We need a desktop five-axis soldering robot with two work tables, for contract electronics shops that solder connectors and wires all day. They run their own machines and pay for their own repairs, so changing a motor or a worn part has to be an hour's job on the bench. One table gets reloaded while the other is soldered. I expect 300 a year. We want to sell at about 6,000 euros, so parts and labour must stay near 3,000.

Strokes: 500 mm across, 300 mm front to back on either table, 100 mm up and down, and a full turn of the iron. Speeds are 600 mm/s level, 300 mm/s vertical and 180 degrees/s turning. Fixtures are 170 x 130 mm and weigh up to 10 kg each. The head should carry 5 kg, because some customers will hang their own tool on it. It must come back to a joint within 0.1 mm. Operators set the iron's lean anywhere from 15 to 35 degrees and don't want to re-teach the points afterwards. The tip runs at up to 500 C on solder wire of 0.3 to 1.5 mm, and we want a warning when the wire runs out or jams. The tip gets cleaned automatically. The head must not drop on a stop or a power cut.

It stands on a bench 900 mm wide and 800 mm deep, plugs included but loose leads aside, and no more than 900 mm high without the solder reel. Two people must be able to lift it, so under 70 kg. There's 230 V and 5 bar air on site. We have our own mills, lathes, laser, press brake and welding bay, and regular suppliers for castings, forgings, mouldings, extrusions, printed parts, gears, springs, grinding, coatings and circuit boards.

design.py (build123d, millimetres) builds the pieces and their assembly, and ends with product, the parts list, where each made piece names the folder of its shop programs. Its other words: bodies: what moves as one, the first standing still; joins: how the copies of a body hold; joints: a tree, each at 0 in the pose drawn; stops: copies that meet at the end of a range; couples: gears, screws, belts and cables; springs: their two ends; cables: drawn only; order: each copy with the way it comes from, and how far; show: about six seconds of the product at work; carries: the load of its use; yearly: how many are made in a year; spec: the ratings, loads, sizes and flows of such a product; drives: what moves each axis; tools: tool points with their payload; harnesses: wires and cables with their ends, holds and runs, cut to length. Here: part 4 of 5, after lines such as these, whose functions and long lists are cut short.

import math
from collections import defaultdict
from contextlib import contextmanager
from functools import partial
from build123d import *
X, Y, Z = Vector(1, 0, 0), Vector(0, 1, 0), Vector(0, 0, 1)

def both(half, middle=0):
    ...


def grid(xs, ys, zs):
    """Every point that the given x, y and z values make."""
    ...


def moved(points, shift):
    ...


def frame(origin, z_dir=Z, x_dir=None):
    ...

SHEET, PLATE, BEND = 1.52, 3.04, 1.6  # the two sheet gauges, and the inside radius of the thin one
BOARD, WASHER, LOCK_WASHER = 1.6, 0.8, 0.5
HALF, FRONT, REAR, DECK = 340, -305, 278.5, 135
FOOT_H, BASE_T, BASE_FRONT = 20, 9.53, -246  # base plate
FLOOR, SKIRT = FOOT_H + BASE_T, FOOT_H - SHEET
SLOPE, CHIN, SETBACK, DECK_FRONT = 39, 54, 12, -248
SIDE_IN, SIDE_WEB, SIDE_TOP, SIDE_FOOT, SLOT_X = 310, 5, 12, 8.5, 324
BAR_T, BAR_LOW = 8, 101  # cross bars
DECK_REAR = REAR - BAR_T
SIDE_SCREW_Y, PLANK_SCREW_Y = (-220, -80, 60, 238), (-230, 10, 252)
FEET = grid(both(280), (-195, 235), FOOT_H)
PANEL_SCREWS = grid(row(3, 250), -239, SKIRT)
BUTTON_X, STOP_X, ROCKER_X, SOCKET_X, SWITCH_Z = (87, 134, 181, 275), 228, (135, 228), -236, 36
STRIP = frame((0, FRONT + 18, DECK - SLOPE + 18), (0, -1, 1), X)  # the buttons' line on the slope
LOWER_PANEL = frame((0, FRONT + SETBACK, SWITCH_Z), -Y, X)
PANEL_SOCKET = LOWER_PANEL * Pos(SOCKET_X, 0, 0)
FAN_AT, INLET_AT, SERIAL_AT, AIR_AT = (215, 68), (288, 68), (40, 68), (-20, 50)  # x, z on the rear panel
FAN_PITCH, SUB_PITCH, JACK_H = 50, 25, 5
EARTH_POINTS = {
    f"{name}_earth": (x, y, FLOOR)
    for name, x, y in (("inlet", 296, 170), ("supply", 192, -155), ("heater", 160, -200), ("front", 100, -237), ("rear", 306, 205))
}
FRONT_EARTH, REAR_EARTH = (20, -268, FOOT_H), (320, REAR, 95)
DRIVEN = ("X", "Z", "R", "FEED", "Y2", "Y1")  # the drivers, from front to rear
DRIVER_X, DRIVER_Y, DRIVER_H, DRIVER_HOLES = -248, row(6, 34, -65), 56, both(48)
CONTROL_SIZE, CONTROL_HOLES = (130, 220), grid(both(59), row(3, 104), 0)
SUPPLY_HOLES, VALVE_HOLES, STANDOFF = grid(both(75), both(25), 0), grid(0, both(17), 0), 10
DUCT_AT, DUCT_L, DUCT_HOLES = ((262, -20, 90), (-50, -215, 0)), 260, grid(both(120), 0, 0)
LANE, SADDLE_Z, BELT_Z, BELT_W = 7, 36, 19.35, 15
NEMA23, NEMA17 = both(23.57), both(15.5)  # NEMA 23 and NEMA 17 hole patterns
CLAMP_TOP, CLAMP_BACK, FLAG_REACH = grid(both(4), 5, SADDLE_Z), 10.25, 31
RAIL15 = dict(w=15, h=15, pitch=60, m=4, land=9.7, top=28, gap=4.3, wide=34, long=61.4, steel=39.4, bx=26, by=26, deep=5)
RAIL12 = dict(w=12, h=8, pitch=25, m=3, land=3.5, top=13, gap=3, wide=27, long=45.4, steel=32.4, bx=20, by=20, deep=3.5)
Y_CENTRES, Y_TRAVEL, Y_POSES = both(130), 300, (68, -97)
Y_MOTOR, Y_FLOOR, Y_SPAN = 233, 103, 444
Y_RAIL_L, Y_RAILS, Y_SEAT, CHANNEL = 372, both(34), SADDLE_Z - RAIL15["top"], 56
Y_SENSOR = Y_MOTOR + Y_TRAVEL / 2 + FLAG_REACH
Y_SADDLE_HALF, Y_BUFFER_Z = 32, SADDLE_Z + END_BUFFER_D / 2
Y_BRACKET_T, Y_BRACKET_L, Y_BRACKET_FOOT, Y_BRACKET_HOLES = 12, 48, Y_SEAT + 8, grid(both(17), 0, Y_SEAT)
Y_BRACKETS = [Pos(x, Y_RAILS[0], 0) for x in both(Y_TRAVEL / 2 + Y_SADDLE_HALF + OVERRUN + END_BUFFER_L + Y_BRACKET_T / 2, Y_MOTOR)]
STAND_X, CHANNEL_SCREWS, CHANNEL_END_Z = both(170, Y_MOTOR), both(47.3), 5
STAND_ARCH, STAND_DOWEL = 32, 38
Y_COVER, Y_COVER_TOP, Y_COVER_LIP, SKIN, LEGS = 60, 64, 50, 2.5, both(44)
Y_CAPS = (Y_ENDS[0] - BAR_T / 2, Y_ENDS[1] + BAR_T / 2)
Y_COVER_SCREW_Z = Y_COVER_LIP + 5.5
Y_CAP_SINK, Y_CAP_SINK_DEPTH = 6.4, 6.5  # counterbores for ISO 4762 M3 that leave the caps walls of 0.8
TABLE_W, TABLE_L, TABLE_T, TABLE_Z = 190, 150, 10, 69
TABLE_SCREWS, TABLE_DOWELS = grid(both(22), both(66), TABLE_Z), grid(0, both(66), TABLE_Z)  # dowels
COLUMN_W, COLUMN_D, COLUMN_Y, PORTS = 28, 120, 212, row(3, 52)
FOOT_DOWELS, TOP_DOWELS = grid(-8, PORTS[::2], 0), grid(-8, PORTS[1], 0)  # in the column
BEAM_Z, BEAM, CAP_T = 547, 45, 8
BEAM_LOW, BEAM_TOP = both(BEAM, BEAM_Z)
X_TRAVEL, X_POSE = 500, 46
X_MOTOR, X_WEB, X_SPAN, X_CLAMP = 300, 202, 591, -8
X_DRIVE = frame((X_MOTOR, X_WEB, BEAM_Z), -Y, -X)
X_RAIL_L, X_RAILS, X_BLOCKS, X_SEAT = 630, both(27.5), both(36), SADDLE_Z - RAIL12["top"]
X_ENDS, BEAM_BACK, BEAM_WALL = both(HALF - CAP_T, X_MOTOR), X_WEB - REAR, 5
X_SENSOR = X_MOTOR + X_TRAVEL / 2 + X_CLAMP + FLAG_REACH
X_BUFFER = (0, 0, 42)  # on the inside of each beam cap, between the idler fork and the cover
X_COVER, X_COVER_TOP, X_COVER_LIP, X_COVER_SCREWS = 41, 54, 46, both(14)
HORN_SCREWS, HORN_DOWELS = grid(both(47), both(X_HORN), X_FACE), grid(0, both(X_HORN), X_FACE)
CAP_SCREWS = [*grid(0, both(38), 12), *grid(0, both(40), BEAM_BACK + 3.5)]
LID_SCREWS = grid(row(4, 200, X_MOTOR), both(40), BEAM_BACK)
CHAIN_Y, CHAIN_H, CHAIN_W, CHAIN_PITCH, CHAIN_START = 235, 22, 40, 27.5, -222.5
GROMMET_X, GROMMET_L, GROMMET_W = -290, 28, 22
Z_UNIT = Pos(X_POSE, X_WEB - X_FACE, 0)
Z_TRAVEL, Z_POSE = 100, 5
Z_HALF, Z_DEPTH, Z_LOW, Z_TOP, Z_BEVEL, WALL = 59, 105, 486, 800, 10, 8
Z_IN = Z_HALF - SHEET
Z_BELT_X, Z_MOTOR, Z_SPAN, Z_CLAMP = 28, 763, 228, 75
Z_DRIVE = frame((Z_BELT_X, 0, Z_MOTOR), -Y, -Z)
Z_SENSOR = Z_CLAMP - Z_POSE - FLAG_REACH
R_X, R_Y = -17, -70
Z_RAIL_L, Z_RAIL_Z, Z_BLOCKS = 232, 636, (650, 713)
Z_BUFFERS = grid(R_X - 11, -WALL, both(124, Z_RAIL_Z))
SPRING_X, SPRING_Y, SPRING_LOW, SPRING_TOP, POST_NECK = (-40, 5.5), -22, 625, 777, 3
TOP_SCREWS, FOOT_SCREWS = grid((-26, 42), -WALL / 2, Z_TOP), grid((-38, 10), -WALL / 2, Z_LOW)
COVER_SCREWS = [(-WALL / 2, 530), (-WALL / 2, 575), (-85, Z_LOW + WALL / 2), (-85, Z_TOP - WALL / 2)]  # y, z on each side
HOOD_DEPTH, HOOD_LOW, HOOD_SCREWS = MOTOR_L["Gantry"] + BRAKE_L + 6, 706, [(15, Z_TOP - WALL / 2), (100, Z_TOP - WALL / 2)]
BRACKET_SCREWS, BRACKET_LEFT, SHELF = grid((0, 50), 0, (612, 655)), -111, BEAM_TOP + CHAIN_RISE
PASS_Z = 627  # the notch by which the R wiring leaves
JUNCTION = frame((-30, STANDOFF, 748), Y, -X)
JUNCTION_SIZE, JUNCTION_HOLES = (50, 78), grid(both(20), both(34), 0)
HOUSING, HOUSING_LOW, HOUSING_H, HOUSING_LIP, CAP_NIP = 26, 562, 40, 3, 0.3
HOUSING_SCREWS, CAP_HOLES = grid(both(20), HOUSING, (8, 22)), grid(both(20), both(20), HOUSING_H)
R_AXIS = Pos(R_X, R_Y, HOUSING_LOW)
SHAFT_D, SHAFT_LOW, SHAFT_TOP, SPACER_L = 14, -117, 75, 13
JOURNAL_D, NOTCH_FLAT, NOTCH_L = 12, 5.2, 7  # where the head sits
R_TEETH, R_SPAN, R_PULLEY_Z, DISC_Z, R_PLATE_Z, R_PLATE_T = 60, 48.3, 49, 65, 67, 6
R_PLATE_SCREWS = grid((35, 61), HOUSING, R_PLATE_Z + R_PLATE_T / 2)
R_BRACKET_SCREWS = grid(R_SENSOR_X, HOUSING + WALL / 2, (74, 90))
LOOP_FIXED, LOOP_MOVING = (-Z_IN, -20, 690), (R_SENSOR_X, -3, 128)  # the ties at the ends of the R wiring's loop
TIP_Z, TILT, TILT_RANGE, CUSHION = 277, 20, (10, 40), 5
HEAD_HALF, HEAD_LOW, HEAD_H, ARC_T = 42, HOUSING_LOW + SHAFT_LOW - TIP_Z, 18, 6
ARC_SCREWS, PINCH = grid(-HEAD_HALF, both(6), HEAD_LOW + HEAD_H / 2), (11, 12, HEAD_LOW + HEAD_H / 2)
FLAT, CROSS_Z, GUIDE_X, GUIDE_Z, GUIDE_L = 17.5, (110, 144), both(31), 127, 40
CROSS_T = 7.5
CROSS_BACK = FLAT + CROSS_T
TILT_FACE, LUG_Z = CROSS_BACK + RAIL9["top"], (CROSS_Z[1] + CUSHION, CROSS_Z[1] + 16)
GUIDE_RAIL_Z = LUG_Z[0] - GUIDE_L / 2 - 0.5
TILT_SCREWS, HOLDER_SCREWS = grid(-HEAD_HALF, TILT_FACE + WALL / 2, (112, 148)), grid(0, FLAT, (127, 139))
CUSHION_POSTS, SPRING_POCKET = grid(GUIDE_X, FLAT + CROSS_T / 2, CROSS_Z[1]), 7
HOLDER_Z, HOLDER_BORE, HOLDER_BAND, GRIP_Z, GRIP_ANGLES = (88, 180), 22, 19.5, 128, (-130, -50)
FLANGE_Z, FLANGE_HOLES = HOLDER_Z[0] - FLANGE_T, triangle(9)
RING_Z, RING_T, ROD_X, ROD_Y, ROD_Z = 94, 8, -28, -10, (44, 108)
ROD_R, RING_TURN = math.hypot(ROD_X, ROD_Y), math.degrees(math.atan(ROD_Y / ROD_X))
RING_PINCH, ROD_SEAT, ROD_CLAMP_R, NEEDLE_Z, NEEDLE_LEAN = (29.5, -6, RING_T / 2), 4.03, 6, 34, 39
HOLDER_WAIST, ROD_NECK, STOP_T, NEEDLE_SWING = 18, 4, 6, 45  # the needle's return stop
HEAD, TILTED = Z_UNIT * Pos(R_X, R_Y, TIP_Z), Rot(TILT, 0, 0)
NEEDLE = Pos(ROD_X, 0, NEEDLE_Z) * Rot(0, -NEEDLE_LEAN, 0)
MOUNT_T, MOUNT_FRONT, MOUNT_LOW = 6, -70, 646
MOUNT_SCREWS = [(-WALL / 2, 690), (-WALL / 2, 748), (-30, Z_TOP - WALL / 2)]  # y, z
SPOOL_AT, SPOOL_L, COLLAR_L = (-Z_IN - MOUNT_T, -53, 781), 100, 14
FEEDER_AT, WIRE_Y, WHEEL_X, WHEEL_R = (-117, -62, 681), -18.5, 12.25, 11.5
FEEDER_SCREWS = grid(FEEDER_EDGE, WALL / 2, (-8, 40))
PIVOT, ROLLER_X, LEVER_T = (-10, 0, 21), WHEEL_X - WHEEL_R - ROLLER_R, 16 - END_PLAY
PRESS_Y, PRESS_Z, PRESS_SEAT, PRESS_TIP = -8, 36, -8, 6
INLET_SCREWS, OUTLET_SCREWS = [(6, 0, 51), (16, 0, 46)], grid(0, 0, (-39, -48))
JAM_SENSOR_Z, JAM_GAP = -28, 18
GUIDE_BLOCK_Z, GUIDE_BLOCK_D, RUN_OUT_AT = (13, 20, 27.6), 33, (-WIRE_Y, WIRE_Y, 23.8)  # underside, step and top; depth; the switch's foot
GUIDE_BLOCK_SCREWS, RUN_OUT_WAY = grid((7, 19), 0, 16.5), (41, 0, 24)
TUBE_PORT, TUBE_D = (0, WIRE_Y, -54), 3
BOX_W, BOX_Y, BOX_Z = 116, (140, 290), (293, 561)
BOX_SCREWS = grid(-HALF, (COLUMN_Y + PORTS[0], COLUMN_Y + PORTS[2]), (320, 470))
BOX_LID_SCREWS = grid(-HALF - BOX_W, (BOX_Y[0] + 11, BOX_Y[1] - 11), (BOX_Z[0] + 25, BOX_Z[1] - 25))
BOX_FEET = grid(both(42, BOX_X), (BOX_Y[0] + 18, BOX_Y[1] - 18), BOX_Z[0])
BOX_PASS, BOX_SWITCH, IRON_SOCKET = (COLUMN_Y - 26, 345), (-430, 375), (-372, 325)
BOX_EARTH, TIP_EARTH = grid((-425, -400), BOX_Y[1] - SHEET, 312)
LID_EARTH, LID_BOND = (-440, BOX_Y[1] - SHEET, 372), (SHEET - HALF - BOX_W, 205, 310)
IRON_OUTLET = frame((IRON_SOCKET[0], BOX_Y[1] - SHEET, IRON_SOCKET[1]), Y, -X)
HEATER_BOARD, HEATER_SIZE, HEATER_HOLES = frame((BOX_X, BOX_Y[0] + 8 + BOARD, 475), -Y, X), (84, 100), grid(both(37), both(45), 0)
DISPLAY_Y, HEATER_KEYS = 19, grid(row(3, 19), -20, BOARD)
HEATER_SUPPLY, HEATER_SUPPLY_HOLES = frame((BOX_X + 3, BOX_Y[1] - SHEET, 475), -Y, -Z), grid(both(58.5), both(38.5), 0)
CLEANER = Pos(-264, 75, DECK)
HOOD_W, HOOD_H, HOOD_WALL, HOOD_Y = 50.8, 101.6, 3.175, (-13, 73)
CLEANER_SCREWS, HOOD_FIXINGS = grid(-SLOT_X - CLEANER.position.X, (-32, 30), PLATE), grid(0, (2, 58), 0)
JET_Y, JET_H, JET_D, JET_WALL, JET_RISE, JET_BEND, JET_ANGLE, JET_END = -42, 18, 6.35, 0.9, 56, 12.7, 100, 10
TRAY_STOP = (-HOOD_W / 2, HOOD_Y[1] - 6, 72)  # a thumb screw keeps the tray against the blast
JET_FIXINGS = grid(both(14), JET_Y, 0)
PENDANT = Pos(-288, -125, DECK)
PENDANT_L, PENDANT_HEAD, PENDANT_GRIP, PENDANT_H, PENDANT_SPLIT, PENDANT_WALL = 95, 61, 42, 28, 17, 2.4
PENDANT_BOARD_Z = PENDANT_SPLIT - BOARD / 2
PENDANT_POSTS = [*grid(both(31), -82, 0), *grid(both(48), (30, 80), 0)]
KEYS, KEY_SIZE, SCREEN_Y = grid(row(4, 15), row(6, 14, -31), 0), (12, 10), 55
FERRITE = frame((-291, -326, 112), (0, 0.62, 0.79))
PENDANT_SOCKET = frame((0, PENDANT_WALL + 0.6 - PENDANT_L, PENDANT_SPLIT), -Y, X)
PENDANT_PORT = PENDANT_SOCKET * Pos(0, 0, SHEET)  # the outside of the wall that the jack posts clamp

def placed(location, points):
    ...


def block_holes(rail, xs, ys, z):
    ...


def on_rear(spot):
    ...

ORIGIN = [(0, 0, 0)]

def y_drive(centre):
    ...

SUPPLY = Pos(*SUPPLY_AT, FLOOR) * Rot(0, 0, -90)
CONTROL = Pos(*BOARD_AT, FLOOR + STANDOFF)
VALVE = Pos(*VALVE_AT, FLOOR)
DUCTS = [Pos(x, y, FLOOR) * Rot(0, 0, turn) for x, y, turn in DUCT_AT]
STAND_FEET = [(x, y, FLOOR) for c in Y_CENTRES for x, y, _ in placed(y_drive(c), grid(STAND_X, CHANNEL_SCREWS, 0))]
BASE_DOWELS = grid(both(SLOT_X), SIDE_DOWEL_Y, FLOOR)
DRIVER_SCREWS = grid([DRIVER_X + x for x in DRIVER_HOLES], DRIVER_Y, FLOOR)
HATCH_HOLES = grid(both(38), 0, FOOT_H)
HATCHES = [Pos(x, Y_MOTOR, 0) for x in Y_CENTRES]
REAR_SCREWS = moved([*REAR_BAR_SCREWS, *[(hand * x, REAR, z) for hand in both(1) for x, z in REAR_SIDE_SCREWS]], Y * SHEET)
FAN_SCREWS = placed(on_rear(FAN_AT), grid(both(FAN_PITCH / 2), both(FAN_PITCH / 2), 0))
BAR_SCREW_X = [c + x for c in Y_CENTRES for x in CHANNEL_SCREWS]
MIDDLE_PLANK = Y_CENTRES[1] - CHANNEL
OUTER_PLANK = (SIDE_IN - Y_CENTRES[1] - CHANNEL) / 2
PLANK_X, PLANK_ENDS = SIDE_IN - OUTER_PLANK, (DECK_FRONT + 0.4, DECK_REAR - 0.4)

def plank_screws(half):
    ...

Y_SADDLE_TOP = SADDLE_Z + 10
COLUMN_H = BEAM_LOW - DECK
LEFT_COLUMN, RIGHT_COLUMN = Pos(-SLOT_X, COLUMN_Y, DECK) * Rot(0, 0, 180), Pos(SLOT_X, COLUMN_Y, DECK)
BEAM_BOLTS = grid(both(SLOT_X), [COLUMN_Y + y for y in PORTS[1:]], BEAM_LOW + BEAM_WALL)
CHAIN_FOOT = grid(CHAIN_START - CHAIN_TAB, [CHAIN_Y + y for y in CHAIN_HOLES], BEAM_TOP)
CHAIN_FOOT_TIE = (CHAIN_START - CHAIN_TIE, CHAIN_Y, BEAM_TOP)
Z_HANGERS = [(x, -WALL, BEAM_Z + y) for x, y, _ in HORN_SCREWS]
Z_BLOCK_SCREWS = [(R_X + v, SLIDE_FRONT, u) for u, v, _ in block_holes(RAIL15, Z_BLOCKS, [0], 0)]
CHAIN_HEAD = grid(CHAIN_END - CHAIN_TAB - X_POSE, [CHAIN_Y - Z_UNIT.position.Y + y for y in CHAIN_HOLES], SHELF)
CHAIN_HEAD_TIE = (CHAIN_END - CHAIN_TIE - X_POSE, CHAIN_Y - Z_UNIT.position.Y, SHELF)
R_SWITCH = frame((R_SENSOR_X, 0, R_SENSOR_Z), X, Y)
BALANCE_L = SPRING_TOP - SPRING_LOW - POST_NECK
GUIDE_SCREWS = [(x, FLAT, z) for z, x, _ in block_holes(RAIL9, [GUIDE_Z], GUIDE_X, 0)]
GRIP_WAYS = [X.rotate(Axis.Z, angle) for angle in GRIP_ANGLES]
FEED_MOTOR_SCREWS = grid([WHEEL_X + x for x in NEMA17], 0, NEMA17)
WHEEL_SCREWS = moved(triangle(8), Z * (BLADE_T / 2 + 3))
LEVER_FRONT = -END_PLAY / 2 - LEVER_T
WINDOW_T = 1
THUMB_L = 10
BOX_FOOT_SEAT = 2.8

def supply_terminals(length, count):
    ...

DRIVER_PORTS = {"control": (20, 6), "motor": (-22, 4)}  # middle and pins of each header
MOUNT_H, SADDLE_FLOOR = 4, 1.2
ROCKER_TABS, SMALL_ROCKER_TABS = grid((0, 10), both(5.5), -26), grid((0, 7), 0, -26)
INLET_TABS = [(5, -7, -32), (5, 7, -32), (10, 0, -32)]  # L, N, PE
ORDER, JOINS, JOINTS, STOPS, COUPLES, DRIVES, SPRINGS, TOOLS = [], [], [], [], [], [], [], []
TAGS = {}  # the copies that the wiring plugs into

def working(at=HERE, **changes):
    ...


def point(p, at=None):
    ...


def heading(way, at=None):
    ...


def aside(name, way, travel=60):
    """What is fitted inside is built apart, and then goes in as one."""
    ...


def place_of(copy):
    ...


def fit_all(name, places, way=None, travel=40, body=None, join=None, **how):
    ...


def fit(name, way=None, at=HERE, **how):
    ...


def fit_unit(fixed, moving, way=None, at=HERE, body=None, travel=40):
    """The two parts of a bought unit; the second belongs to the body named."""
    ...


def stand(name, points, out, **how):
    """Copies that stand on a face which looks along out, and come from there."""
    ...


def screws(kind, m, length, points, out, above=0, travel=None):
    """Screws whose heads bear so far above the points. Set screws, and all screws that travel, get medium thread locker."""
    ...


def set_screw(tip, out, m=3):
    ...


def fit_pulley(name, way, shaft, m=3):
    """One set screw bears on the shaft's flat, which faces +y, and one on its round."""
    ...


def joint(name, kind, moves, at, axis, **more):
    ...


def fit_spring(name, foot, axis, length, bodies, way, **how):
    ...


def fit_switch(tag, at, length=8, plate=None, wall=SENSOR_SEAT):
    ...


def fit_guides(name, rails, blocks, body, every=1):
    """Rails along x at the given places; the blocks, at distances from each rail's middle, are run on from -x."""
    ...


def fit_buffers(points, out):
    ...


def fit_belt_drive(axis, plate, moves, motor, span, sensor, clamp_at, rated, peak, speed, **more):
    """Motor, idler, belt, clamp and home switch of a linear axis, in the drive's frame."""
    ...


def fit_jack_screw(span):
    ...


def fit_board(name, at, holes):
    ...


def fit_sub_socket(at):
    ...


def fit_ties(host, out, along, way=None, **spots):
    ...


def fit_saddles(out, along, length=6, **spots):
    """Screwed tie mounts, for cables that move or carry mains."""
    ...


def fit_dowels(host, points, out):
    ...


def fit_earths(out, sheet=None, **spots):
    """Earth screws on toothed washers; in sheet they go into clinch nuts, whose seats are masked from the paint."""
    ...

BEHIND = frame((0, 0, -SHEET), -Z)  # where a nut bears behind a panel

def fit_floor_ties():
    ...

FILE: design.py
def build_base():
    fit_dowels(fit("Base plate"), BASE_DOWELS, Z)
    fit_floor_ties()
    fit_earths(Z, **EARTH_POINTS)
    fit_all("Foot", [Pos(p) for p in FEET], -Z, 25)
    for name, hand, column in (("Left", -1, LEFT_COLUMN), ("Right", 1, RIGHT_COLUMN)):
        with aside(f"{name} side", Z):
            member, web = fit(f"{name} side"), SIDE_WEB - HALF
            if hand < 0:
                fit_ties(member, X, Y, side_front=(web, -50, 80), side_middle=(web, 25, 80), side_rear=(web, 160, 80))
            with working(column), aside(f"{name} column", Z):
                post = fit(f"{name} column")
                fit_dowels(post, FOOT_DOWELS, -Z)
                fit_dowels(post, moved(TOP_DOWELS, Z * COLUMN_H), Z)
            screws("Cap", 8, 30, placed(column, grid(0, PORTS, 0)), -Z, SIDE_TOP, travel=DECK)
    screws("Cap", 6, 16, grid(both(SLOT_X), SIDE_SCREW_Y, FOOT_H), -Z)
    for x, y, _ in reversed(placed(CLEANER, CLEANER_SCREWS)):
        fit("Slot nut", -Y, Pos(x, y, DECK - 2), travel=y - FRONT + 10)


def build_electrics():
    fit("Power supply", Z, SUPPLY)
    stand("Washer M4", moved(placed(SUPPLY, SUPPLY_HOLES), -Z * BASE_T), -Z)
    screws("Cap", 4, 14, placed(SUPPLY, SUPPLY_HOLES), -Z, BASE_T + WASHER)  # they may enter it by 4 mm
    fit_all("Stepper driver", [Pos(DRIVER_X, y, FLOOR) for y in DRIVER_Y], Z)
    screws("Cap", 3, 10, DRIVER_SCREWS, Z, 3)
    fit_board("Control board", CONTROL, CONTROL_HOLES)
    fit("Air valve", Z, VALVE)
    screws("Cap", 3, 10, placed(VALVE, VALVE_HOLES), Z, 3)
    fit_all("Wiring duct", DUCTS, Z)
    screws("Button", 4, 8, [p for duct in DUCTS for p in placed(duct, DUCT_HOLES)], Z, 1.5)


Y_AXES = [(f"Y{k + 1}", f"table {k + 1}", y_drive(centre), pose) for k, (centre, pose) in enumerate(zip(Y_CENTRES, Y_POSES))]


def build_y_units():
    for axis, table, drive, pose in Y_AXES:
        with working(drive), aside(f"{axis} unit", Z, 130):
            joint(axis, "slide", table, (Y_MOTOR - pose, 0, SADDLE_Z), -X, range=both(Y_TRAVEL / 2, -pose))
            channel = fit("Y channel")
            spots = dict(pendant_lead=(450, 0, 0), sensors=(100, 0, 0)) if axis == "Y1" else dict(panel_left=(445, -48, 0), panel_right=(445, 25, 0))
            fit_ties(channel, -Z, Y, **spots)
            for place, x in zip(("rear", "front"), STAND_X):
                with working(Pos(x, 0, 0)), aside(f"{axis} {place} stand", -Z):
                    leg = fit("Channel stand")
                    fit_dowels(leg, [(0, STAND_DOWEL, 0)], Z)
                    fit_dowels(leg, [(0, STAND_DOWEL, FLOOR - Y_FLOOR)], -Z)
            screws("Cap", 5, 16, grid(STAND_X, CHANNEL_SCREWS, 6), Z)
            fit_guides("Y", grid(Y_MOTOR, Y_RAILS, Y_SEAT), [-pose], table)
            for bracket, inward in zip(Y_BRACKETS, (X, -X)):
                with working(bracket):
                    fit("Buffer bracket", Z)
                    screws("Cap", 5, 16, Y_BRACKET_HOLES, Z, Y_BRACKET_FOOT - Y_SEAT)
                    stand("End buffer", [inward * Y_BRACKET_T / 2 + Z * Y_BUFFER_Z], inward, travel=10)
            fit_belt_drive(axis, channel, table, "Table motor", Y_SPAN, Y_SENSOR, Y_MOTOR - pose, 60, 125, 600)
    screws("Cap", 5, 20, STAND_FEET, -Z, BASE_T)
    for name, at in (("Front bar", Pos(0, DECK_FRONT, 0)), ("Rear bar", Pos(0, DECK_REAR, 0) * Rot(0, 0, 180))):
        with working(at):
            fit(name, -Y)
            screws("Cap", 4, 12, grid(BAR_SCREW_X, -BAR_T, Y_FLOOR + CHANNEL_END_Z), -Y, -4.2)
    for _, _, drive, _ in Y_AXES:
        with working(drive):
            fit_jack_screw(Y_SPAN)

def build_bridge():
    beam = fit("Beam", Z, X_DRIVE)
    screws("Cap", 8, 20, BEAM_BOLTS, Z, travel=2 * BEAM + 20)
    stand("Hole plug", [(x, y, BEAM_TOP) for x, y, _ in BEAM_BOLTS], Z, join=(beam, "snap"))
    fit("Grommet", Z, Pos(GROMMET_X, CHAIN_Y, BEAM_TOP), join=(beam, "snap"))
    fit_ties(
        beam,
        Z,
        X,
        (2 * Y + Z).normalized(),
        beam_middle=(-150, 250, BEAM_LOW + BEAM_WALL),
        beam_right=(130, 250, BEAM_LOW + BEAM_WALL),
    )
    fit_saddles(Z, X, chain_foot=CHAIN_FOOT_TIE)
    with working(X_DRIVE):
        middle = X_MOTOR - X_POSE
        joint("X", "slide", "carriage", (middle, 0, SADDLE_Z), -X, range=both(X_TRAVEL / 2, -X_POSE), flexes="Cable chain-1")
        fit_guides("X", grid(X_MOTOR, X_RAILS, X_SEAT), [x - X_POSE for x in X_BLOCKS], "carriage", every=2)
        fit_belt_drive("X", beam, "carriage", "Gantry motor", X_SPAN, X_SENSOR, middle + X_CLAMP, 95, 195, 600)
        with working(Pos(middle, 0, 0), body="carriage"):
            saddle = fit("X saddle", Z)
            screws("Cap", 3, 8, block_holes(RAIL12, X_BLOCKS, X_RAILS, SADDLE_Z), Z, WALL - 3)
            screws("Cap", 3, 10, moved(CLAMP_TOP, X * X_CLAMP), Z, 4.5)
            fit_dowels(saddle, HORN_DOWELS, Z)
        caps = {"Left beam cap": Pos(X_ENDS[1], 0, 0), "Right beam cap": Pos(X_ENDS[0], 0, 0) * Rot(0, 0, 180)}
        for name, at in caps.items():
            with working(at):
                fit(name, X)
                screws("Cap", 3, 10, CAP_SCREWS, X, CAP_T - 4)
        fit_jack_screw(X_SPAN)
        for at in caps.values():  # by hand, once the belt is tight and its fork locked
            with working(at):
                stand("End buffer", [X_BUFFER], -X, travel=10)
        fit("X cover", Z, Pos(X_MOTOR, 0, 0))
        screws("Button", 3, 8, grid(both(HALF - CAP_T / 2, X_MOTOR), X_COVER_SCREWS, X_COVER_TOP), Z)


FLAT_AHEAD = Rot(0, 0, 180)  # for a shaft whose flat faces the front


def build_r_drive():
    """In the R axis's frame, on the Z slide."""
    joint("R", "hinge", "spindle", (0, 0, 0), Z, range=both(180))
    with aside("R spindle", -Y):
        housing = fit("R housing")
        rings = [fit_unit("R bearing outer ring", "R bearing inner ring", Z, Pos(0, 0, HOUSING_LIP), "spindle")]
        fit("Outer spacer", Z, Pos(0, 0, HOUSING_LIP + 12))
        fit("Inner spacer", Z, Pos(0, 0, HOUSING_LIP + 12), body="spindle")
        rings.append(fit_unit("R bearing outer ring", "R bearing inner ring", Z, Pos(0, 0, HOUSING_H - 12), "spindle"))
        fit("Bearing cap", Z)
        screws("Cap", 4, 10, CAP_HOLES, Z, PLATE)
        with working(body="spindle"):
            fit("R shaft", -Z, travel=SHAFT_TOP + 10)
            fit("Lock nut", Z, Pos(0, 0, HOUSING_H))
            with working(Pos(0, 0, R_PULLEY_Z) * FLAT_AHEAD):
                pulley = fit_pulley("R pulley", Z, SHAFT_D)
    screws("Cap", 4, 12, HOUSING_SCREWS, Y, WALL - 4.2)
    with aside("R motor", -Y):
        fit("R motor plate")
        with working(Pos(R_SPAN, 0, 0)):
            parts = fit_unit("Head motor", "Head motor shaft", Z, frame((0, 0, R_PLATE_Z + R_PLATE_T), -Z, X), "R rotor")
            screws("Cap", 3, 10, grid(NEMA17, NEMA17, R_PLATE_Z), -Z)
            with working(Pos(0, 0, R_PULLEY_Z) * FLAT_AHEAD, body="R rotor"):
                pinion = fit_pulley("R pinion", -Z, 5)
    screws("Cap", 3, 10, R_PLATE_SCREWS, Y, WALL - 3.5)
    belt = fit("R belt", at=Pos(0, 0, R_PULLEY_Z + 11.5), in_place="threaded")  # endless, looped on while the motor is slack
    joint("R rotor", "hinge", "R rotor", (R_SPAN, 0, R_PULLEY_Z), Z)
    COUPLES.append({"follows": "R rotor", "drive": "R", "between": [pinion, pulley], "belt": belt})
    DRIVES.append({"joint": "R", "by": parts, "rated": 0.6, "peak": 1.2, "speed": 180})
    TAGS["R motor"] = parts[0]


def build_feeder():
    """In the feeder's frame."""
    plate = fit("Feeder plate")
    parts = fit_unit("Head motor", "Head motor shaft", Y, frame((WHEEL_X, WALL, 0), -Y, X), "feed wheel")
    screws("Cap", 3, 8, FEED_MOTOR_SCREWS, -Y, -3.5)
    joint("feed", "hinge", "feed wheel", (WHEEL_X, WIRE_Y, 0), -Y)
    DRIVES.append({"joint": "feed", "by": parts, "rated": 0.2, "peak": 0.42, "speed": 360})
    TAGS["feed motor"] = parts[0]
    with working(frame((WHEEL_X, WIRE_Y, 0), -Y, X), body="feed wheel"):
        wheel = fit("Feed wheel", Z)
        set_screw((0, 2, -10), Y)
        fit("Piercing blade", Z)
        fit("Blade disc", Z)
        screws("Cap", 2, 6, WHEEL_SCREWS, Z)
    fit_switch("jam switch", frame((0, 0, JAM_SENSOR_Z), -Y, Z), plate=plate, wall=WALL)
    joint("pressure", "hinge", "lever", PIVOT, Y, range=[0, 5])
    with aside("pressure lever", -X), working(body="lever"):
        fit("Pressure lever")
        roller = fit("Pressure roller", -Y, frame((ROLLER_X, WIRE_Y, 0), -Y), body="roller")
        stand("Roller screw", [(ROLLER_X, LEVER_FRONT, 0)], -Y)
        joint("roller", "hinge", "roller", (ROLLER_X, WIRE_Y, 0), -Y)
    stand("Shoulder screw", [PIVOT], -Y)
    COUPLES.append({"follows": "roller", "drive": "feed", "between": [roller, wheel], "friction": True})
    for name, top, fixings in (("Inlet block", 56, INLET_SCREWS), ("Outlet block", -16, OUTLET_SCREWS)):
        with aside(name, -Y):
            guide = fit(name)
            stand("Wire nozzle", [(0, WIRE_Y, top)], Z, join=(guide, "press"))
        screws("Cap", 3, 16, fixings, Y, WALL)
    with aside("Guide block", -Y):
        guide = fit("Guide block")
        stand("Wire nozzle", [(0, WIRE_Y, GUIDE_BLOCK_Z[0])], -Z, join=(guide, "press"))
        fit_switch("run-out switch", frame(RUN_OUT_AT, -X, Z))
    screws("Cap", 3, 40, GUIDE_BLOCK_SCREWS, -Y, GUIDE_BLOCK_D)
    fit("Switch grommet", -Y, frame(RUN_OUT_WAY, Y), join=(plate, "press"))
    stand("Tube fitting", [TUBE_PORT], -Z)
    fit_spring(
        "Pressure spring",
        (PRESS_SEAT, PRESS_Y, PRESS_Z),
        X,
        PRESS_TIP - PRESS_SEAT,
        ("lever", "carriage"),
        None,
        path=[heading(X * 4.8), heading(-Y * 30)],
    )
    with aside("pressure screw", X, 20), working(frame((PRESS_TIP, PRESS_Y, PRESS_Z), X)):
        fit("Pressure screw")
        fit("Thin nut M6", -Z, Pos(0, 0, 21 - PRESS_TIP))


def build_z_unit():
    joint("Z", "slide", "slide", (R_X, -SADDLE_Z, Z_BLOCKS[0]), Z, range=[Z_POSE - Z_TRAVEL, Z_POSE])
    with aside("Z unit", -Y, 160):
        back = fit("Z back plate")
        with working(frame((R_X, -WALL, Z_RAIL_Z), -Y, Z)):
            fit_guides("Z", ORIGIN, [z - Z_RAIL_Z for z in Z_BLOCKS], "slide")
        fit_buffers(Z_BUFFERS, -Y)
        stand("Spring post", grid(SPRING_X, -WALL, SPRING_TOP), -Y)
        with working(Z_DRIVE):
            fit_belt_drive("Z", back, "slide", "Brake motor", Z_SPAN, Z_SENSOR, Z_CLAMP, 95, 195, 300, brake=True)
        with working(body="slide"):
            with aside("Z slide", -Y):
                fit("Z slide")
                stand("Spring post", grid(SPRING_X, -SADDLE_Z, SPRING_LOW), Y)
                with working(R_AXIS):
                    build_r_drive()
            screws("Cap", 4, 12, Z_BLOCK_SCREWS, -Y)
            screws("Cap", 3, 10, placed(Z_DRIVE, moved(CLAMP_TOP, X * Z_CLAMP)), -Y, 4.5)
            with working(R_AXIS):
                with working(Pos(0, 0, DISC_Z), body="spindle"):
                    fit("Home disc", Z)
                    set_screw((0, -6.5, 4), -Y)
                with aside("R home switch", -X):
                    fit("R switch bracket")
                    fit_saddles(X, Z, 5, z_moving=LOOP_MOVING)
                    fit_switch("R home", R_SWITCH, 6)
                screws("Button", 3, 8, R_BRACKET_SCREWS, -X, PLATE)
        for x in SPRING_X:
            fit_spring(
                "Balance spring",
                (x, SPRING_Y, SPRING_LOW + POST_NECK / 2),
                Z,
                BALANCE_L,
                ("slide", "carriage"),
                None,
                path=[[math.copysign(7, x), 0, 0], [0, 0, 180]],
            )
        fit("Z top plate", Z)
        screws("Cap", 4, 12, TOP_SCREWS, Z, -4.2)
        fit("Z foot plate", -Z, travel=60)
        screws("Cap", 4, 12, FOOT_SCREWS, -Z, -4)
        with working(Z_DRIVE):
            fit_jack_screw(Z_SPAN)
        with aside("chain bracket", Y):
            bracket = fit("Chain bracket")
            stand("Clinch nut M4", moved(CHAIN_HEAD, -Z * PLATE), -Z, join=(bracket, "press"))
            stand("Clinch nut M3", moved([CHAIN_HEAD_TIE], -Z * PLATE), -Z, join=(bracket, "press"))
            fit_saddles(Z, X, chain_head=CHAIN_HEAD_TIE)
        screws("Cap", 4, 10, BRACKET_SCREWS, Y, PLATE)
        fit_board("Junction board", JUNCTION, JUNCTION_HOLES)
        with aside("feeder", -X):
            with working(Pos(FEEDER_AT)):
                build_feeder()
            with aside("feeder mount", X):
                mount = fit("Feeder mount")
                fit_saddles(X, Z, z_fixed=LOOP_FIXED)
                fit_ties(mount, -X, Y, feeder=(-Z_IN - MOUNT_T, -12, 670))
            screws("Countersunk", 4, 16, moved(FEEDER_SCREWS, FEEDER_AT), X, MOUNT_T)
        screws("Cap", 4, 12, [(-Z_IN, y, z) for y, z in MOUNT_SCREWS], -X, MOUNT_T)
    screws("Cap", 4, 12, Z_HANGERS, -Y, -4.2)
    with working(frame(SPOOL_AT, -X, Z)):
        fit("Spool rod", Z)
        for at in (Pos(0, 0, 4), Pos(0, 0, SPOOL_L - 2) * Rot(0, 180, 0)):
            fit("Spool collar", Z, at, travel=SPOOL_L)
            stand("Thumb screw", placed(at, [(0, 4.98 + THUMB_L, 4)]), Y, travel=15)  # at the back


def build_chain():
    fit("Cable chain", Y, Pos(CHAIN_START, CHAIN_Y, BEAM_TOP + CHAIN_H / 2), travel=80)
    screws("Button", 4, 8, CHAIN_FOOT, Z, 3)
    with working(Z_UNIT, body="carriage"):
        screws("Button", 4, 8, CHAIN_HEAD, Z, 3)


def build_heater_box():
    with aside("heater box", -X):
        chassis = fit("Heater chassis")
        stand("Clinch nut M3", moved(BOX_LID_SCREWS, X * 2 * SHEET), X, join=(chassis, "press"))
        fit_earths(-Y, chassis, box_earth=BOX_EARTH, tip_earth=TIP_EARTH, lid_earth=LID_EARTH)
        with working(HEATER_BOARD):
            stand("Clinch spacer", moved(HEATER_HOLES, Z * BOARD), Z, join=(chassis, "press"))
            with aside("heater board", -Z):
                board = fit("Heater board")
                fit("Display", Z, Pos(0, DISPLAY_Y, BOARD), join=(board, "solder"))
                stand("Heater key", HEATER_KEYS, Z, join=(board, "solder"))
            screws("Button", 3, 5, HEATER_HOLES, -Z)
        switch, _ = fit_unit("Heater switch", "Heater rocker", -Y, frame((BOX_SWITCH[0], BOX_Y[0], BOX_SWITCH[1]), -Y, Z))
        JOINS.append([switch, chassis, "snap"])
        with working(IRON_OUTLET):
            fit("Iron socket", -Z)
            fit("Iron socket nut", Z, Pos(0, 0, SHEET))
    screws("Cap", 5, 8, BOX_SCREWS, -X, SHEET)
    fit("Grommet", -X, frame((-HALF - SHEET, *BOX_PASS), -X, Z), travel=BOX_W + 10, join=("Left column-1", "snap"))
    fit("Heater supply", at=HEATER_SUPPLY, path=[[0, -25, 0], [-130, 0, 0]])
    stand("Washer M3", moved(placed(HEATER_SUPPLY, HEATER_SUPPLY_HOLES), Y * SHEET), Y)
    screws("Button", 3, 4, placed(HEATER_SUPPLY, HEATER_SUPPLY_HOLES), Y, SHEET + 0.5)  # they may enter it by 2 mm


def build_panels():
    with aside("front panel", -Y, 90):
        front = fit("Front panel")
        fit_earths(Z, front, front_bond=FRONT_EARTH)
        with working(STRIP):
            for x in BUTTON_X:
                fit_unit("Button body", "Button", Z, Pos(x, 0, 0))
            fit_all("Button nut", [Pos(x, 0, 0) * BEHIND for x in BUTTON_X], -Z)
            with working(Pos(STOP_X, 0, 0)):
                fit_unit("Stop body", "Stop head", Z)
                fit("Stop nut", -Z, BEHIND)
                fit("Stop contacts", -Z)
        for x in ROCKER_X:
            switch, _ = fit_unit("Mains switch", "Mains rocker", -Y, LOWER_PANEL * Pos(x, 0, 0))
            JOINS.append([switch, front, "snap"])
        TAGS["pendant socket"] = fit_sub_socket(PANEL_SOCKET)
    screws("Button", 4, 8, PANEL_SCREWS, -Z)
    with aside("rear panel", Y):
        rear = fit("Rear panel")
        fit_earths(-Y, rear, rear_bond=REAR_EARTH)
        with working(on_rear(FAN_AT) * BEHIND):
            fit_unit("Fan", "Fan rotor", Z, body="fan rotor")
            joint("fan", "hinge", "fan rotor", (0, 0, 0), Z)
        screws("Button", 4, 35, FAN_SCREWS, Y)
        stand("Nut M4", moved(FAN_SCREWS, -Y * (SHEET + 25)), -Y)
        fit("Mains inlet", Y, on_rear(INLET_AT) * Rot(0, 0, 90), join=(rear, "snap"))
        TAGS["serial socket"] = fit_sub_socket(on_rear(SERIAL_AT))
        with working(on_rear(AIR_AT)):
            fit("Air inlet", Z)
            fit("Air inlet nut", -Z, BEHIND)
    screws("Button", 4, 8, REAR_SCREWS, Y)


def close_covers():
    for name, x, half in (("Left plank", -PLANK_X, OUTER_PLANK), ("Middle plank", 0, MIDDLE_PLANK), ("Right plank", PLANK_X, OUTER_PLANK)):
        with working(Pos(x, 0, DECK)):
            fit(name, Z)
            screws("Countersunk", 3, 10, plank_screws(half), Z)
    fit_all("Motor hatch", HATCHES, -Z, 15)
    screws("Button", 4, 8, [p for hatch in HATCHES for p in placed(hatch, HATCH_HOLES)], -Z, SHEET)
    with working(X_DRIVE):
        fit("Beam lid", -Z)
        screws("Button", 3, 6, LID_SCREWS, -Z, SHEET)
    with working(Z_UNIT, body="carriage"):
        for name, way, spots in (("Motor hood", Y, HOOD_SCREWS), ("Z cover", -Y, COVER_SCREWS)):
            fit(name, way, travel=Z_DEPTH + 10)
            for hand in both(1):
                screws("Button", 3, 6, [(hand * Z_HALF, y, z) for y, z in spots], X * hand)
    with aside("heater cover", -X, BOX_W + 10):
        cover = fit("Heater cover")
        fit_earths(X, cover, lid_bond=LID_BOND)
        stand("Clinch nut M3", moved(BOX_FEET, Z * SHEET), Z, join=(cover, "press"))
    screws("Button", 3, 6, BOX_LID_SCREWS, -X)
    stand("Heater foot", BOX_FEET, -Z)
    screws("Cap", 3, 8, BOX_FEET, -Z, BOX_FOOT_SEAT)


def build_tables():
    for _, table, drive, pose in Y_AXES:
        carriage = drive * Pos(Y_MOTOR - pose, 0, 0)
        with working(carriage, body=table):
            saddle = fit("Y saddle", Z)
            screws("Cap", 4, 10, block_holes(RAIL15, [0], Y_RAILS, Y_SADDLE_TOP), Z, -4.2)
            screws("Cap", 3, 10, CLAMP_TOP, Z, 4.5)
            fit_dowels(saddle, TABLE_DOWELS, Z)
        with working(drive):
            for name in ("Cover stand", "Cover cap"):
                fit_all(name, [Pos(x, 0, 0) for x in Y_CAPS], Z)
            screws("Cap", 3, 30, grid(Y_CAPS, LEGS, Y_COVER_TOP - SKIN), Z, -Y_CAP_SINK_DEPTH)
            fit("Y cover", Z)
            for x, hand, z in grid(Y_CAPS, both(1), Y_COVER_SCREW_Z):
                screws("Button", 3, 8, [(x, hand * Y_COVER, z)], Y * hand)
        with working(carriage, body=table):
            TOOLS.append({"on": fit("Table", Z), "at": point((0, 0, TABLE_Z + TABLE_T)), "payload_kg": 10})
            screws("Cap", 5, 16, TABLE_SCREWS, Z, TABLE_T - 5.5)


def build_cleaner():
    with aside("tip cleaner", Z):
        fit("Cleaner base")
        hood = fit("Cleaner hood", Z, Pos(0, 0, PLATE))
        screws("Countersunk", 3, 6, HOOD_FIXINGS, -Z)
        with working(Pos(0, JET_Y, PLATE)), aside("air jet", Z):
            jet = fit("Jet block")
            fit("Air jet", Z, Pos(0, 0, JET_H - 8), join=(jet, "glue"))  # retaining compound, which also seals it
            stand("Air fitting", ORIGIN, -Z)
        screws("Cap", 3, 20, JET_FIXINGS, Z, PLATE + JET_H - 0.8)
    screws("Button", 4, 8, CLEANER_SCREWS, Z)
    fit("Dross tray", Y, Pos(0, 0, PLATE + HOOD_WALL), travel=100, join=(hood, "rests"))
    stand("Thumb screw", moved([TRAY_STOP], Z * PLATE), -X, travel=20)


def build_iron():
    """In the tilted frame, on the cushioned slide."""
    with aside("iron", -Y):
        holder = fit("Iron holder")
        fit("Iron slide", Y)
        screws("Cap", 4, 10, HOLDER_SCREWS, Y, CROSS_T - 2.7)
        with working(Pos(0, 0, RING_Z) * Rot(0, 0, RING_TURN)):
            fit("Clamp ring", -Z, join=(holder, "clamp"))
            screws("Cap", 3, 12, [RING_PINCH], -Y)
        insulator = fit("Insulator", Z, travel=90)
        fit("Heating element", -Z)
        screws("Cap", 3, 8, moved(FLANGE_HOLES, Z * FLANGE_Z), -Z)
        fit("Lead bush", Z, Pos(0, 0, HOLDER_Z[1]), join=(insulator, "press"))
        for way in GRIP_WAYS:
            screws("Set", 4, 8, [(0, 0, GRIP_Z)], way, HOLDER_BORE / 2 - 0.05 + 8)
    screws("Cap", 3, 10, GUIDE_SCREWS, -Y)
    stand("Shoulder screw", CUSHION_POSTS, Z, travel=24)
    # 5 kg is what Z may carry on the R shaft; the tip itself presses with 5 to 7 N
    TOOLS.append({"on": fit("Tip", -Z), "at": point((0, 0, 0)), "payload_kg": 5})
    fit("Sleeve nut", -Z, travel=72)
    rod = fit("Needle rod", -Z, Pos(ROD_X, ROD_Y, ROD_Z[0]), body="needle")
    with working(Pos(ROD_X, ROD_Y, RING_Z) * Rot(0, 0, RING_TURN)):
        (lock,) = stand("Thumb screw", [(0, ROD_NECK / 2 + THUMB_L, RING_T / 2)], Y, travel=6)
        with working(Pos(0, 0, RING_T) * Rot(0, 0, NEEDLE_SWING / 2), body="needle"):
            stop = fit("Rod stop", path=[heading(Z * (STOP_T + 1)), heading(-X * 40)])
            set_screw((-ROD_NECK / 2, 0, STOP_T / 2), -X)
        joint("needle", "hinge", "needle", (0, 0, RING_T / 2), -Z, range=[0, NEEDLE_SWING], holds_by=[lock, rod])
        STOPS.append({"joint": "needle", "at": 0, "between": [stop, holder]})
    with working(body="needle"):
        build_needle()


def build_needle():
    with working(Pos(ROD_X, ROD_Y, NEEDLE_Z)):
        fit("Rod clamp", -Z)
        set_screw((0, -2.5, 16), -Y)
    fit("Needle swivel", Y, NEEDLE * frame((0, 0, 0), Y, Z))
    set_screw((ROD_X, ROD_Y, NEEDLE_Z - 2.5), -Z)
    with working(NEEDLE):
        fit("Feed needle", Z, travel=45)
        set_screw((0, 2, 0), Y)


def build_head():
    with aside("head", -Z, 30):
        with working(TILTED, body="tilt"):
            fit("Tilt plate")
            joint("cushion", "slide", "iron", (0, CROSS_BACK, GUIDE_Z), Z, range=[0, CUSHION])
            with working(frame((0, TILT_FACE, GUIDE_RAIL_Z), -Y, Z)):
                fit_guides("Iron", grid(0, GUIDE_X, 0), [GUIDE_Z - GUIDE_RAIL_Z], "iron")
            for post in CUSHION_POSTS:
                fit_spring("Cushion spring", post, Z, CUSHION + SPRING_POCKET, ("iron", "tilt"), -Z)
            with working(body="iron"):
                build_iron()
        arc = fit("Arc plate", -X)
        with working(TILTED, body="tilt"):
            stand("Washer M4", moved(TILT_SCREWS, -X * ARC_T), -X)
            screws("Cap", 4, 12, TILT_SCREWS, -X, ARC_T + WASHER)
        fit("Head clamp", Z, join=("R shaft-1", "clamp"))
        screws("Cap", 4, 16, ARC_SCREWS, -X, ARC_T)
    screws("Set", 4, 8, [(0, NOTCH_FLAT, PINCH[2])], Y, 8)
    screws("Cap", 4, 20, [PINCH], Y)
    # No pin: two screws slide in arcs centred on the tip, and clamp there
    joint("tilt", "hinge", "tilt", (0, 0, 0), X, range=[angle - TILT for angle in TILT_RANGE], holds_by=["Tilt plate-1", arc])


def build_pendant():
    with aside("pendant", Z):
        back = fit("Pendant back", join=("Left plank-1", "rests"))
        JOINS.append([back, "Left side-1", "rests"])
        with aside("pendant board", Z):
            board = fit("Pendant board", at=Pos(0, 0, PENDANT_BOARD_Z))
            fit("Screen", Z, Pos(0, SCREEN_Y, PENDANT_BOARD_Z + BOARD), join=(board, "solder"))
            TAGS["pendant"] = fit("D-sub socket", -Y, PENDANT_SOCKET, join=(board, "solder"))
        fit("Key mat", Z, Pos(0, 0, PENDANT_BOARD_Z + BOARD))
        front = fit("Pendant front", Z)
        stand("Tapping screw", moved(PENDANT_POSTS, Z * (PENDANT_BOARD_Z - 2)), -Z)
        with working(PENDANT_PORT):
            stand("Jack post", grid(both(SUB_PITCH / 2), 0, 0), Z)
        fit("Pendant window", Z, Pos(0, 0, PENDANT_H - WINDOW_T), join=(front, "glue"))


def plug_in():
    for socket in (PANEL_SOCKET, PENDANT * PENDANT_PORT):
        fit("D-sub plug", -Y, socket * Pos(0, 0, JACK_H))
    fit("Ferrite", -Y, FERRITE)  # it comes moulded on the lead, like both plugs
    fit("Iron plug", Y, IRON_OUTLET)


build_base()
build_electrics()
build_y_units()
build_bridge()
with working(Z_UNIT, body="carriage"):
    build_z_unit()
build_chain()
build_heater_box()
build_panels()
close_covers()
build_tables()
with working(CLEANER):
    build_cleaner()
with working(HEAD, body="spindle"):
    build_head()
with working(PENDANT):
    build_pendant()
plug_in()


# ---------------------------------------------------------------- wiring


def phases(axis):
    return [f"{axis}_{end}" for end in ("A1", "A2", "B1", "B2")]


def sensor(*signals):
    return ["+24VF", *signals, "GND"]


BRAKE_COIL = ["STOP2", "BRAKE"]
HEAD_SIGNALS = [*sensor("Z_HOME", "R_HOME", "WIRE", "JAM"), *BRAKE_COIL]
PLUGS = {  # the nets on each connector of the boards, from pin 1
    "Control board": {
        "J1": ["+24V", "GND"],
        **{f"J{k}": [f"{axis}_POWER", "GND", "+5V", f"{axis}_STEP", f"{axis}_DIR", "RELEASE"] for k, axis in enumerate(DRIVEN, 2)},
        "J8": ["START1", "GND", "PAUSE", "GND", "RESET", "GND", "START2", "GND", "+24VF", "STOP", "+24VF", "STOP2"],
        "J9": ["TO_PENDANT", "FROM_PENDANT", "GND", "+5V"],
        "J10": sensor("Y1_HOME"),
        "J11": sensor("Y2_HOME"),
        "J12": sensor("X_HOME"),
        "J13": HEAD_SIGNALS,
        "J14": ["STOP", "HEAT", "READY", "GND"],
        "J15": ["+24VF", "VALVE"],
        "J16": ["TO_PC", "FROM_PC", "GND"],
        "J17": ["+24VF", "GND"],
    },
    "Junction board": {
        "J1": [*phases("Z"), *phases("R"), *phases("FEED"), *HEAD_SIGNALS],
        "J2": [*phases("Z"), *BRAKE_COIL],
        "J3": sensor("Z_HOME"),
        "J4": [*phases("R"), *sensor("R_HOME")],
        "J5": [*phases("FEED"), *sensor("JAM"), *sensor("WIRE")],
    },
    "Heater board": {"J1": ["+24VH", "0VH"], "J2": ["+24VH", "ELEMENT"], "J3": ["STOP", "HEAT", "READY", "GND"], "J4": ["TC_PLUS", "TC_MINUS"]},
}
SUB_PINS = (2, 3, 5, 9)  # data out, data in, ground and 5 V on the D-sub sockets
COLOURS = ("red", "black", "orange", "yellow", "green", "blue", "violet", "grey", "white", "brown", "pink", "turquoise")
LIVE, NEUTRAL, EARTH = "0.75 mm2 brown", "0.75 mm2 blue", "0.75 mm2 green-yellow"
HARNESSES = []


def plug(board, ref, **more):
    return {"board": f"{board} board-1", "ref": ref, "keyed": "numbered sleeve", **more}


threaded_plug = partial(plug, fitted_in_place=True)  # its housing goes on once the crimped wires are through their hole


def end(copy, by, at, out, along=None, **more):
    """A harness's end, given in its piece's frame; at is one point, or one for each pin by name."""
    copy = TAGS.get(copy, copy)
    place = place_of(copy)
    if isinstance(at, dict):
        more["pins"] = {pin: point(p, place) for pin, p in at.items()}
        at = sum(map(Vector, at.values()), Vector()) / len(at)
    return {"on": copy, "by": by, "at": point(at, place), "out": heading(out, place), **({"row": heading(along, place)} if along else {}), **more}


def ties(**bundles):
    """Holds on the tie mounts of these names, for bundles so thick."""
    places = {tag: place_of(TAGS[tag]) for tag in bundles}
    return {
        tag: {"tie": TAGS[tag], "at": point((0, 0, MOUNT_H + d / 2), places[tag]), "along": heading(X, places[tag])} for tag, d in bundles.items()
    }


def in_duct(k):
    """Points in a wiring duct, clear above its screws."""
    return [point(p, DUCTS[k]) for p in reversed(moved(DUCT_HOLES, Z * 10))]


def wires(nets, a, b, size, amps, first=1):
    return [[net, f"{a}.{first + k}", f"{b}.{k + 1}", f"{size} {COLOURS[first + k - 1]}", amps] for k, net in enumerate(nets)]


def cable(kind, d, nets, a, b, amps, pins=range(1, 10), first_pins=range(1, 10)):
    cores = [[net, str(first), str(pin), colour, amps] for net, first, pin, colour in zip(nets, first_pins, pins, COLOURS)]
    return {"kind": f"{len(nets)}x{kind}", "d": d, "from": a, "to": b, "cores": cores}


def harness(name, ends, runs, holds=None, after="@rear panel", **conductors):
    HARNESSES.append({"name": name, **({"after": after} if after else {}), "ends": ends, "holds": holds or {}, "runs": runs, **conductors})


def driver_end(axis, port):
    x, pins = DRIVER_PORTS[port]
    return end(f"Stepper driver-{DRIVEN.index(axis) + 1}", f"pluggable 3.81 {pins}", (x, 0, DRIVER_H), Z, X, keyed="numbered sleeve")


def motor_cable(axis, b, first=1):
    return cable("0.34 robot cable", 5.2, phases(axis), axis, b, 1.7 if axis in ("R", "FEED") else 2.8, range(first, first + 4))


def switch_end(tag):
    return end(tag, "lead", (0, 0, 0), -Z)


def switch_pair(tag, host, at, out, length, nets, *way):
    """Ends a switch's own lead in an inline plug behind its plate, and gives the end that mates with it."""
    name, pair = tag[0].upper() + tag[1:], {"on": host, "by": "JST SM 3", "at": at}
    ends = {"switch": switch_end(tag), "pair": {**pair, "out": out, "fitted_in_place": True}}
    harness(name, ends, [{"via": ["switch", length, *way, "pair"], "cover": "sleeve"}], wires=wires(nets, "switch", "pair", "AWG26", 0.02))
    return {**pair, "out": -out, "mates": f"{name}.pair"}


def earth_end(tag, out):
    return {**end(tag, "ring M4", (0, 0, 0), X, Z), "out": out}


def rocker_end(number, side):
    return end(f"Mains switch-{number}", "spade 6.3", dict(zip("LN", ROCKER_TABS[2 * side :])), -Z)


def supply_end(copy, length, count, **terminals):
    return end(copy, "fork M4", {pin: supply_terminals(length, count)[-k] for pin, k in terminals.items()}, X, Z)


main_supply, heater_supply = partial(supply_end, "Power supply-1", 215, 9), partial(supply_end, "Heater supply-1", 159, 7)
CONTROL_NETS, JUNCTION_NETS = PLUGS["Control board"], PLUGS["Junction board"]

harness(
    "Mains",
    {"inlet": end("Mains inlet-1", "spade 6.3", dict(zip("LN", INLET_TABS)), -Z), "switch": rocker_end(2, 1)},
    [["inlet", 125, "mains_rear"], {"via": ["mains_rear", 300.5, *in_duct(0), "mains_front"], "in": "Wiring duct-1"}, ["mains_front", 95, "switch"]],
    ties(mains_rear=4.8, mains_front=4.8),
    wires=[["L", "inlet.L", "switch.L", LIVE, 2.5], ["N", "inlet.N", "switch.N", NEUTRAL, 2.5]],
)
harness(
    "Switched mains",
    {"switch": rocker_end(2, 0), "heater": rocker_end(1, 1), "supply": main_supply(L=1, N=2)},
    [["switch", 90, "switched", 80, "supply"], ["heater", 110, "switched"]],
    ties(switched=5.8),
    wires=[
        ["L1", "switch.L", "supply.L", LIVE, 2.5],
        ["N1", "switch.N", "supply.N", NEUTRAL, 2.5],
        ["L1", "supply.L", "heater.L", LIVE, 0.8],
        ["N1", "supply.N", "heater.N", NEUTRAL, 0.8],
    ],
)
harness(
    "Earth lead",
    {"inlet": end("Mains inlet-1", "spade 6.3", INLET_TABS[2], -Z), "frame": earth_end("inlet_earth", Y)},
    [["inlet", 80, "frame"]],
    wires=[["PE", "inlet.1", "frame.1", EARTH]],
)
harness(
    "Supply earth",
    {"supply": main_supply(PE=3), "frame": earth_end("supply_earth", Y)},
    [["supply", 51, "frame"]],
    wires=[["PE", "supply.PE", "frame.1", EARTH]],
)

for name, leaves_frame, leaves_panel, length in (("front", -X, X, 90), ("rear", Y, -Z, 95), ("lid", -Z, Y, 130)):
    ends = {"frame": earth_end(f"{name}_earth", leaves_frame), "panel": earth_end(f"{name}_bond", leaves_panel)}
    harness(f"Earth bond, {name}", ends, [["frame", length, "panel"]], wires=[["PE", "frame.1", "panel.1", EARTH]])
harness(
    "24 V",
    {"supply": main_supply(minus=6, plus=7), "board": plug("Control", "J1")},
    [["supply", 110, "board"]],
    wires=[["+24V", "supply.plus", "board.1", "1.5 mm2 red", 7], ["GND", "supply.minus", "board.2", "1.5 mm2 black", 7]],
)
for k, (axis, y) in enumerate(zip(DRIVEN, DRIVER_Y), 2):
    harness(
        f"{axis} driver",
        {"board": plug("Control", f"J{k}"), "driver": driver_end(axis, "control")},
        [{"via": ["board", 95, f"{axis}_lead", 154, [-190, y, 80], [-210, y, 112], "driver"], "cover": "ties"}],
        ties(**{f"{axis}_lead": 4.6}),
        wires=wires(CONTROL_NETS[f"J{k}"], "board", "driver", "AWG22", 1.5),
    )
harness(
    "Y1 motor",
    {"Y1": driver_end("Y1", "motor"), "motor": end("Y1 motor", "lead", (0, -28.2, -48), -Y)},
    [["Y1", 205, [-246, 30, 116], [-222, 60, 70], "y1_motor", 120, "motor"]],
    ties(y1_motor=5.2),
    cables=[motor_cable("Y1", "motor")],
)
harness(
    "Y2 motor",
    {"Y2": driver_end("Y2", "motor"), "motor": end("Y2 motor", "lead", (0, -28.2, -48), -Y)},
    [["Y2", 305, [-280, 2, 116], [-288, 55, 85], "y2_left", 185, "y2_middle", 120, "motor"]],
    ties(y2_left=5.2, y2_middle=5.2),
    cables=[motor_cable("Y2", "motor")],
)
for axis, ref, hand in (("Y1", "J10", -1), ("Y2", "J11", 1)):
    ends = {"board": threaded_plug("Control", ref), "switch": switch_end(f"{axis} home")}
    harness(
        f"{axis} home",
        ends,
        [["board", 130, [hand * 85, -188, 72], "switch"]],
        cables=[cable("0.14 cable", 3.5, CONTROL_NETS[ref], "board", "switch", 0.02)],
    )
harness(
    "Gantry",
    {
        **{axis: driver_end(axis, "motor") for axis in DRIVEN[:4]},
        "x_home": threaded_plug("Control", "J12"),
        "head": plug("Control", "J13"),
        "x_switch": switch_pair("X home", "Beam-1", [-262, 262, 512], X, 100, sensor("X_HOME")),
        "x_motor": end("X motor", "lead", (28.2, 0, -60), X),
        "junction": threaded_plug("Junction", "J1"),
    },
    [
        ["X", 150, [-285, -146, 115], "side_front"],
        ["Z", 125, [-285, -112, 115], "side_front", 78, "side_middle", 140, "side_rear"],
        ["R", 155, [-285, -76, 115], "side_middle"],
        ["FEED", 130, [-285, -44, 115], "side_middle"],
        ["x_home", 185, "sensors"],
        ["head", 175, "sensors", 250, [-290, 100, 88], "side_rear"],
        {"via": ["side_rear", 505, [-324, 238, 135], [-324, 238, 500], "beam_left"], "cover": "tape"},
        ["beam_left", 60, "x_switch"],
        ["beam_left", 185, "beam_middle", 290, "beam_right", 155, "x_motor"],
        ["beam_left", 120, "chain_foot"],
        {"via": ["chain_foot", 725, "chain_head"], "chain": True},
        ["chain_head", 135, [2, 212, 715], "junction"],
    ],
    {
        **ties(side_front=10.4, side_middle=12.6, side_rear=14.6, sensors=8.4, beam_middle=5.2, beam_right=5.2, chain_foot=12.4, chain_head=12.4),
        "beam_left": {"at": [-322.5, 238, 520], "along": Z},
    },
    cables=[
        motor_cable("X", "x_motor"),
        *[motor_cable(axis, "junction", first) for axis, first in (("Z", 1), ("R", 5), ("FEED", 9))],
        cable("0.14 cable", 3.5, CONTROL_NETS["J12"], "x_home", "x_switch", 0.02),
        cable("0.14 robot cable", 4.9, HEAD_SIGNALS, "head", "junction", 0.17, range(13, 21)),
    ],
)
harness(
    "Z motor",
    {"board": plug("Junction", "J2"), "motor": end("Z motor", "lead", (0, -28.2, -60), -Y), "brake": end("Z motor", "lead", (0, -27, -90), -Y)},
    [["board", 60, "motor"], ["board", 90, "brake"]],
    wires=wires(phases("Z"), "board", "motor", "AWG22", 2.8) + wires(BRAKE_COIL, "board", "brake", "AWG24", 0.17, 5),
)
harness(
    "Z home",
    {"board": threaded_plug("Junction", "J3"), "switch": switch_end("Z home")},
    [["board", 70, "switch"]],
    wires=wires(JUNCTION_NETS["J3"], "board", "switch", "AWG26", 0.02),
)
harness(
    "R unit",
    {"board": plug("Junction", "J4"), "motor": end("R motor", "lead", (-21.15, 0, -33), -X), "switch": end("R home", "lead", (-3.2, 0, 5), -X)},
    [
        {"via": ["board", 190, [0, 165, 650], [-5, 143, PASS_Z], [-5, 125, 650], "z_fixed"], "cover": "braid"},
        {"via": ["z_fixed", 200, [-2, 98, 772], "z_moving"], "cover": "braid"},
        ["z_moving", 70, "motor"],
        ["z_moving", 70, [0, 58, 648], "switch"],
    ],
    ties(z_fixed=5, z_moving=5),
    wires=wires(phases("R"), "board", "motor", "AWG24 flex", 1.7) + wires(sensor("R_HOME"), "board", "switch", "AWG26 flex", 0.02, 5),
)
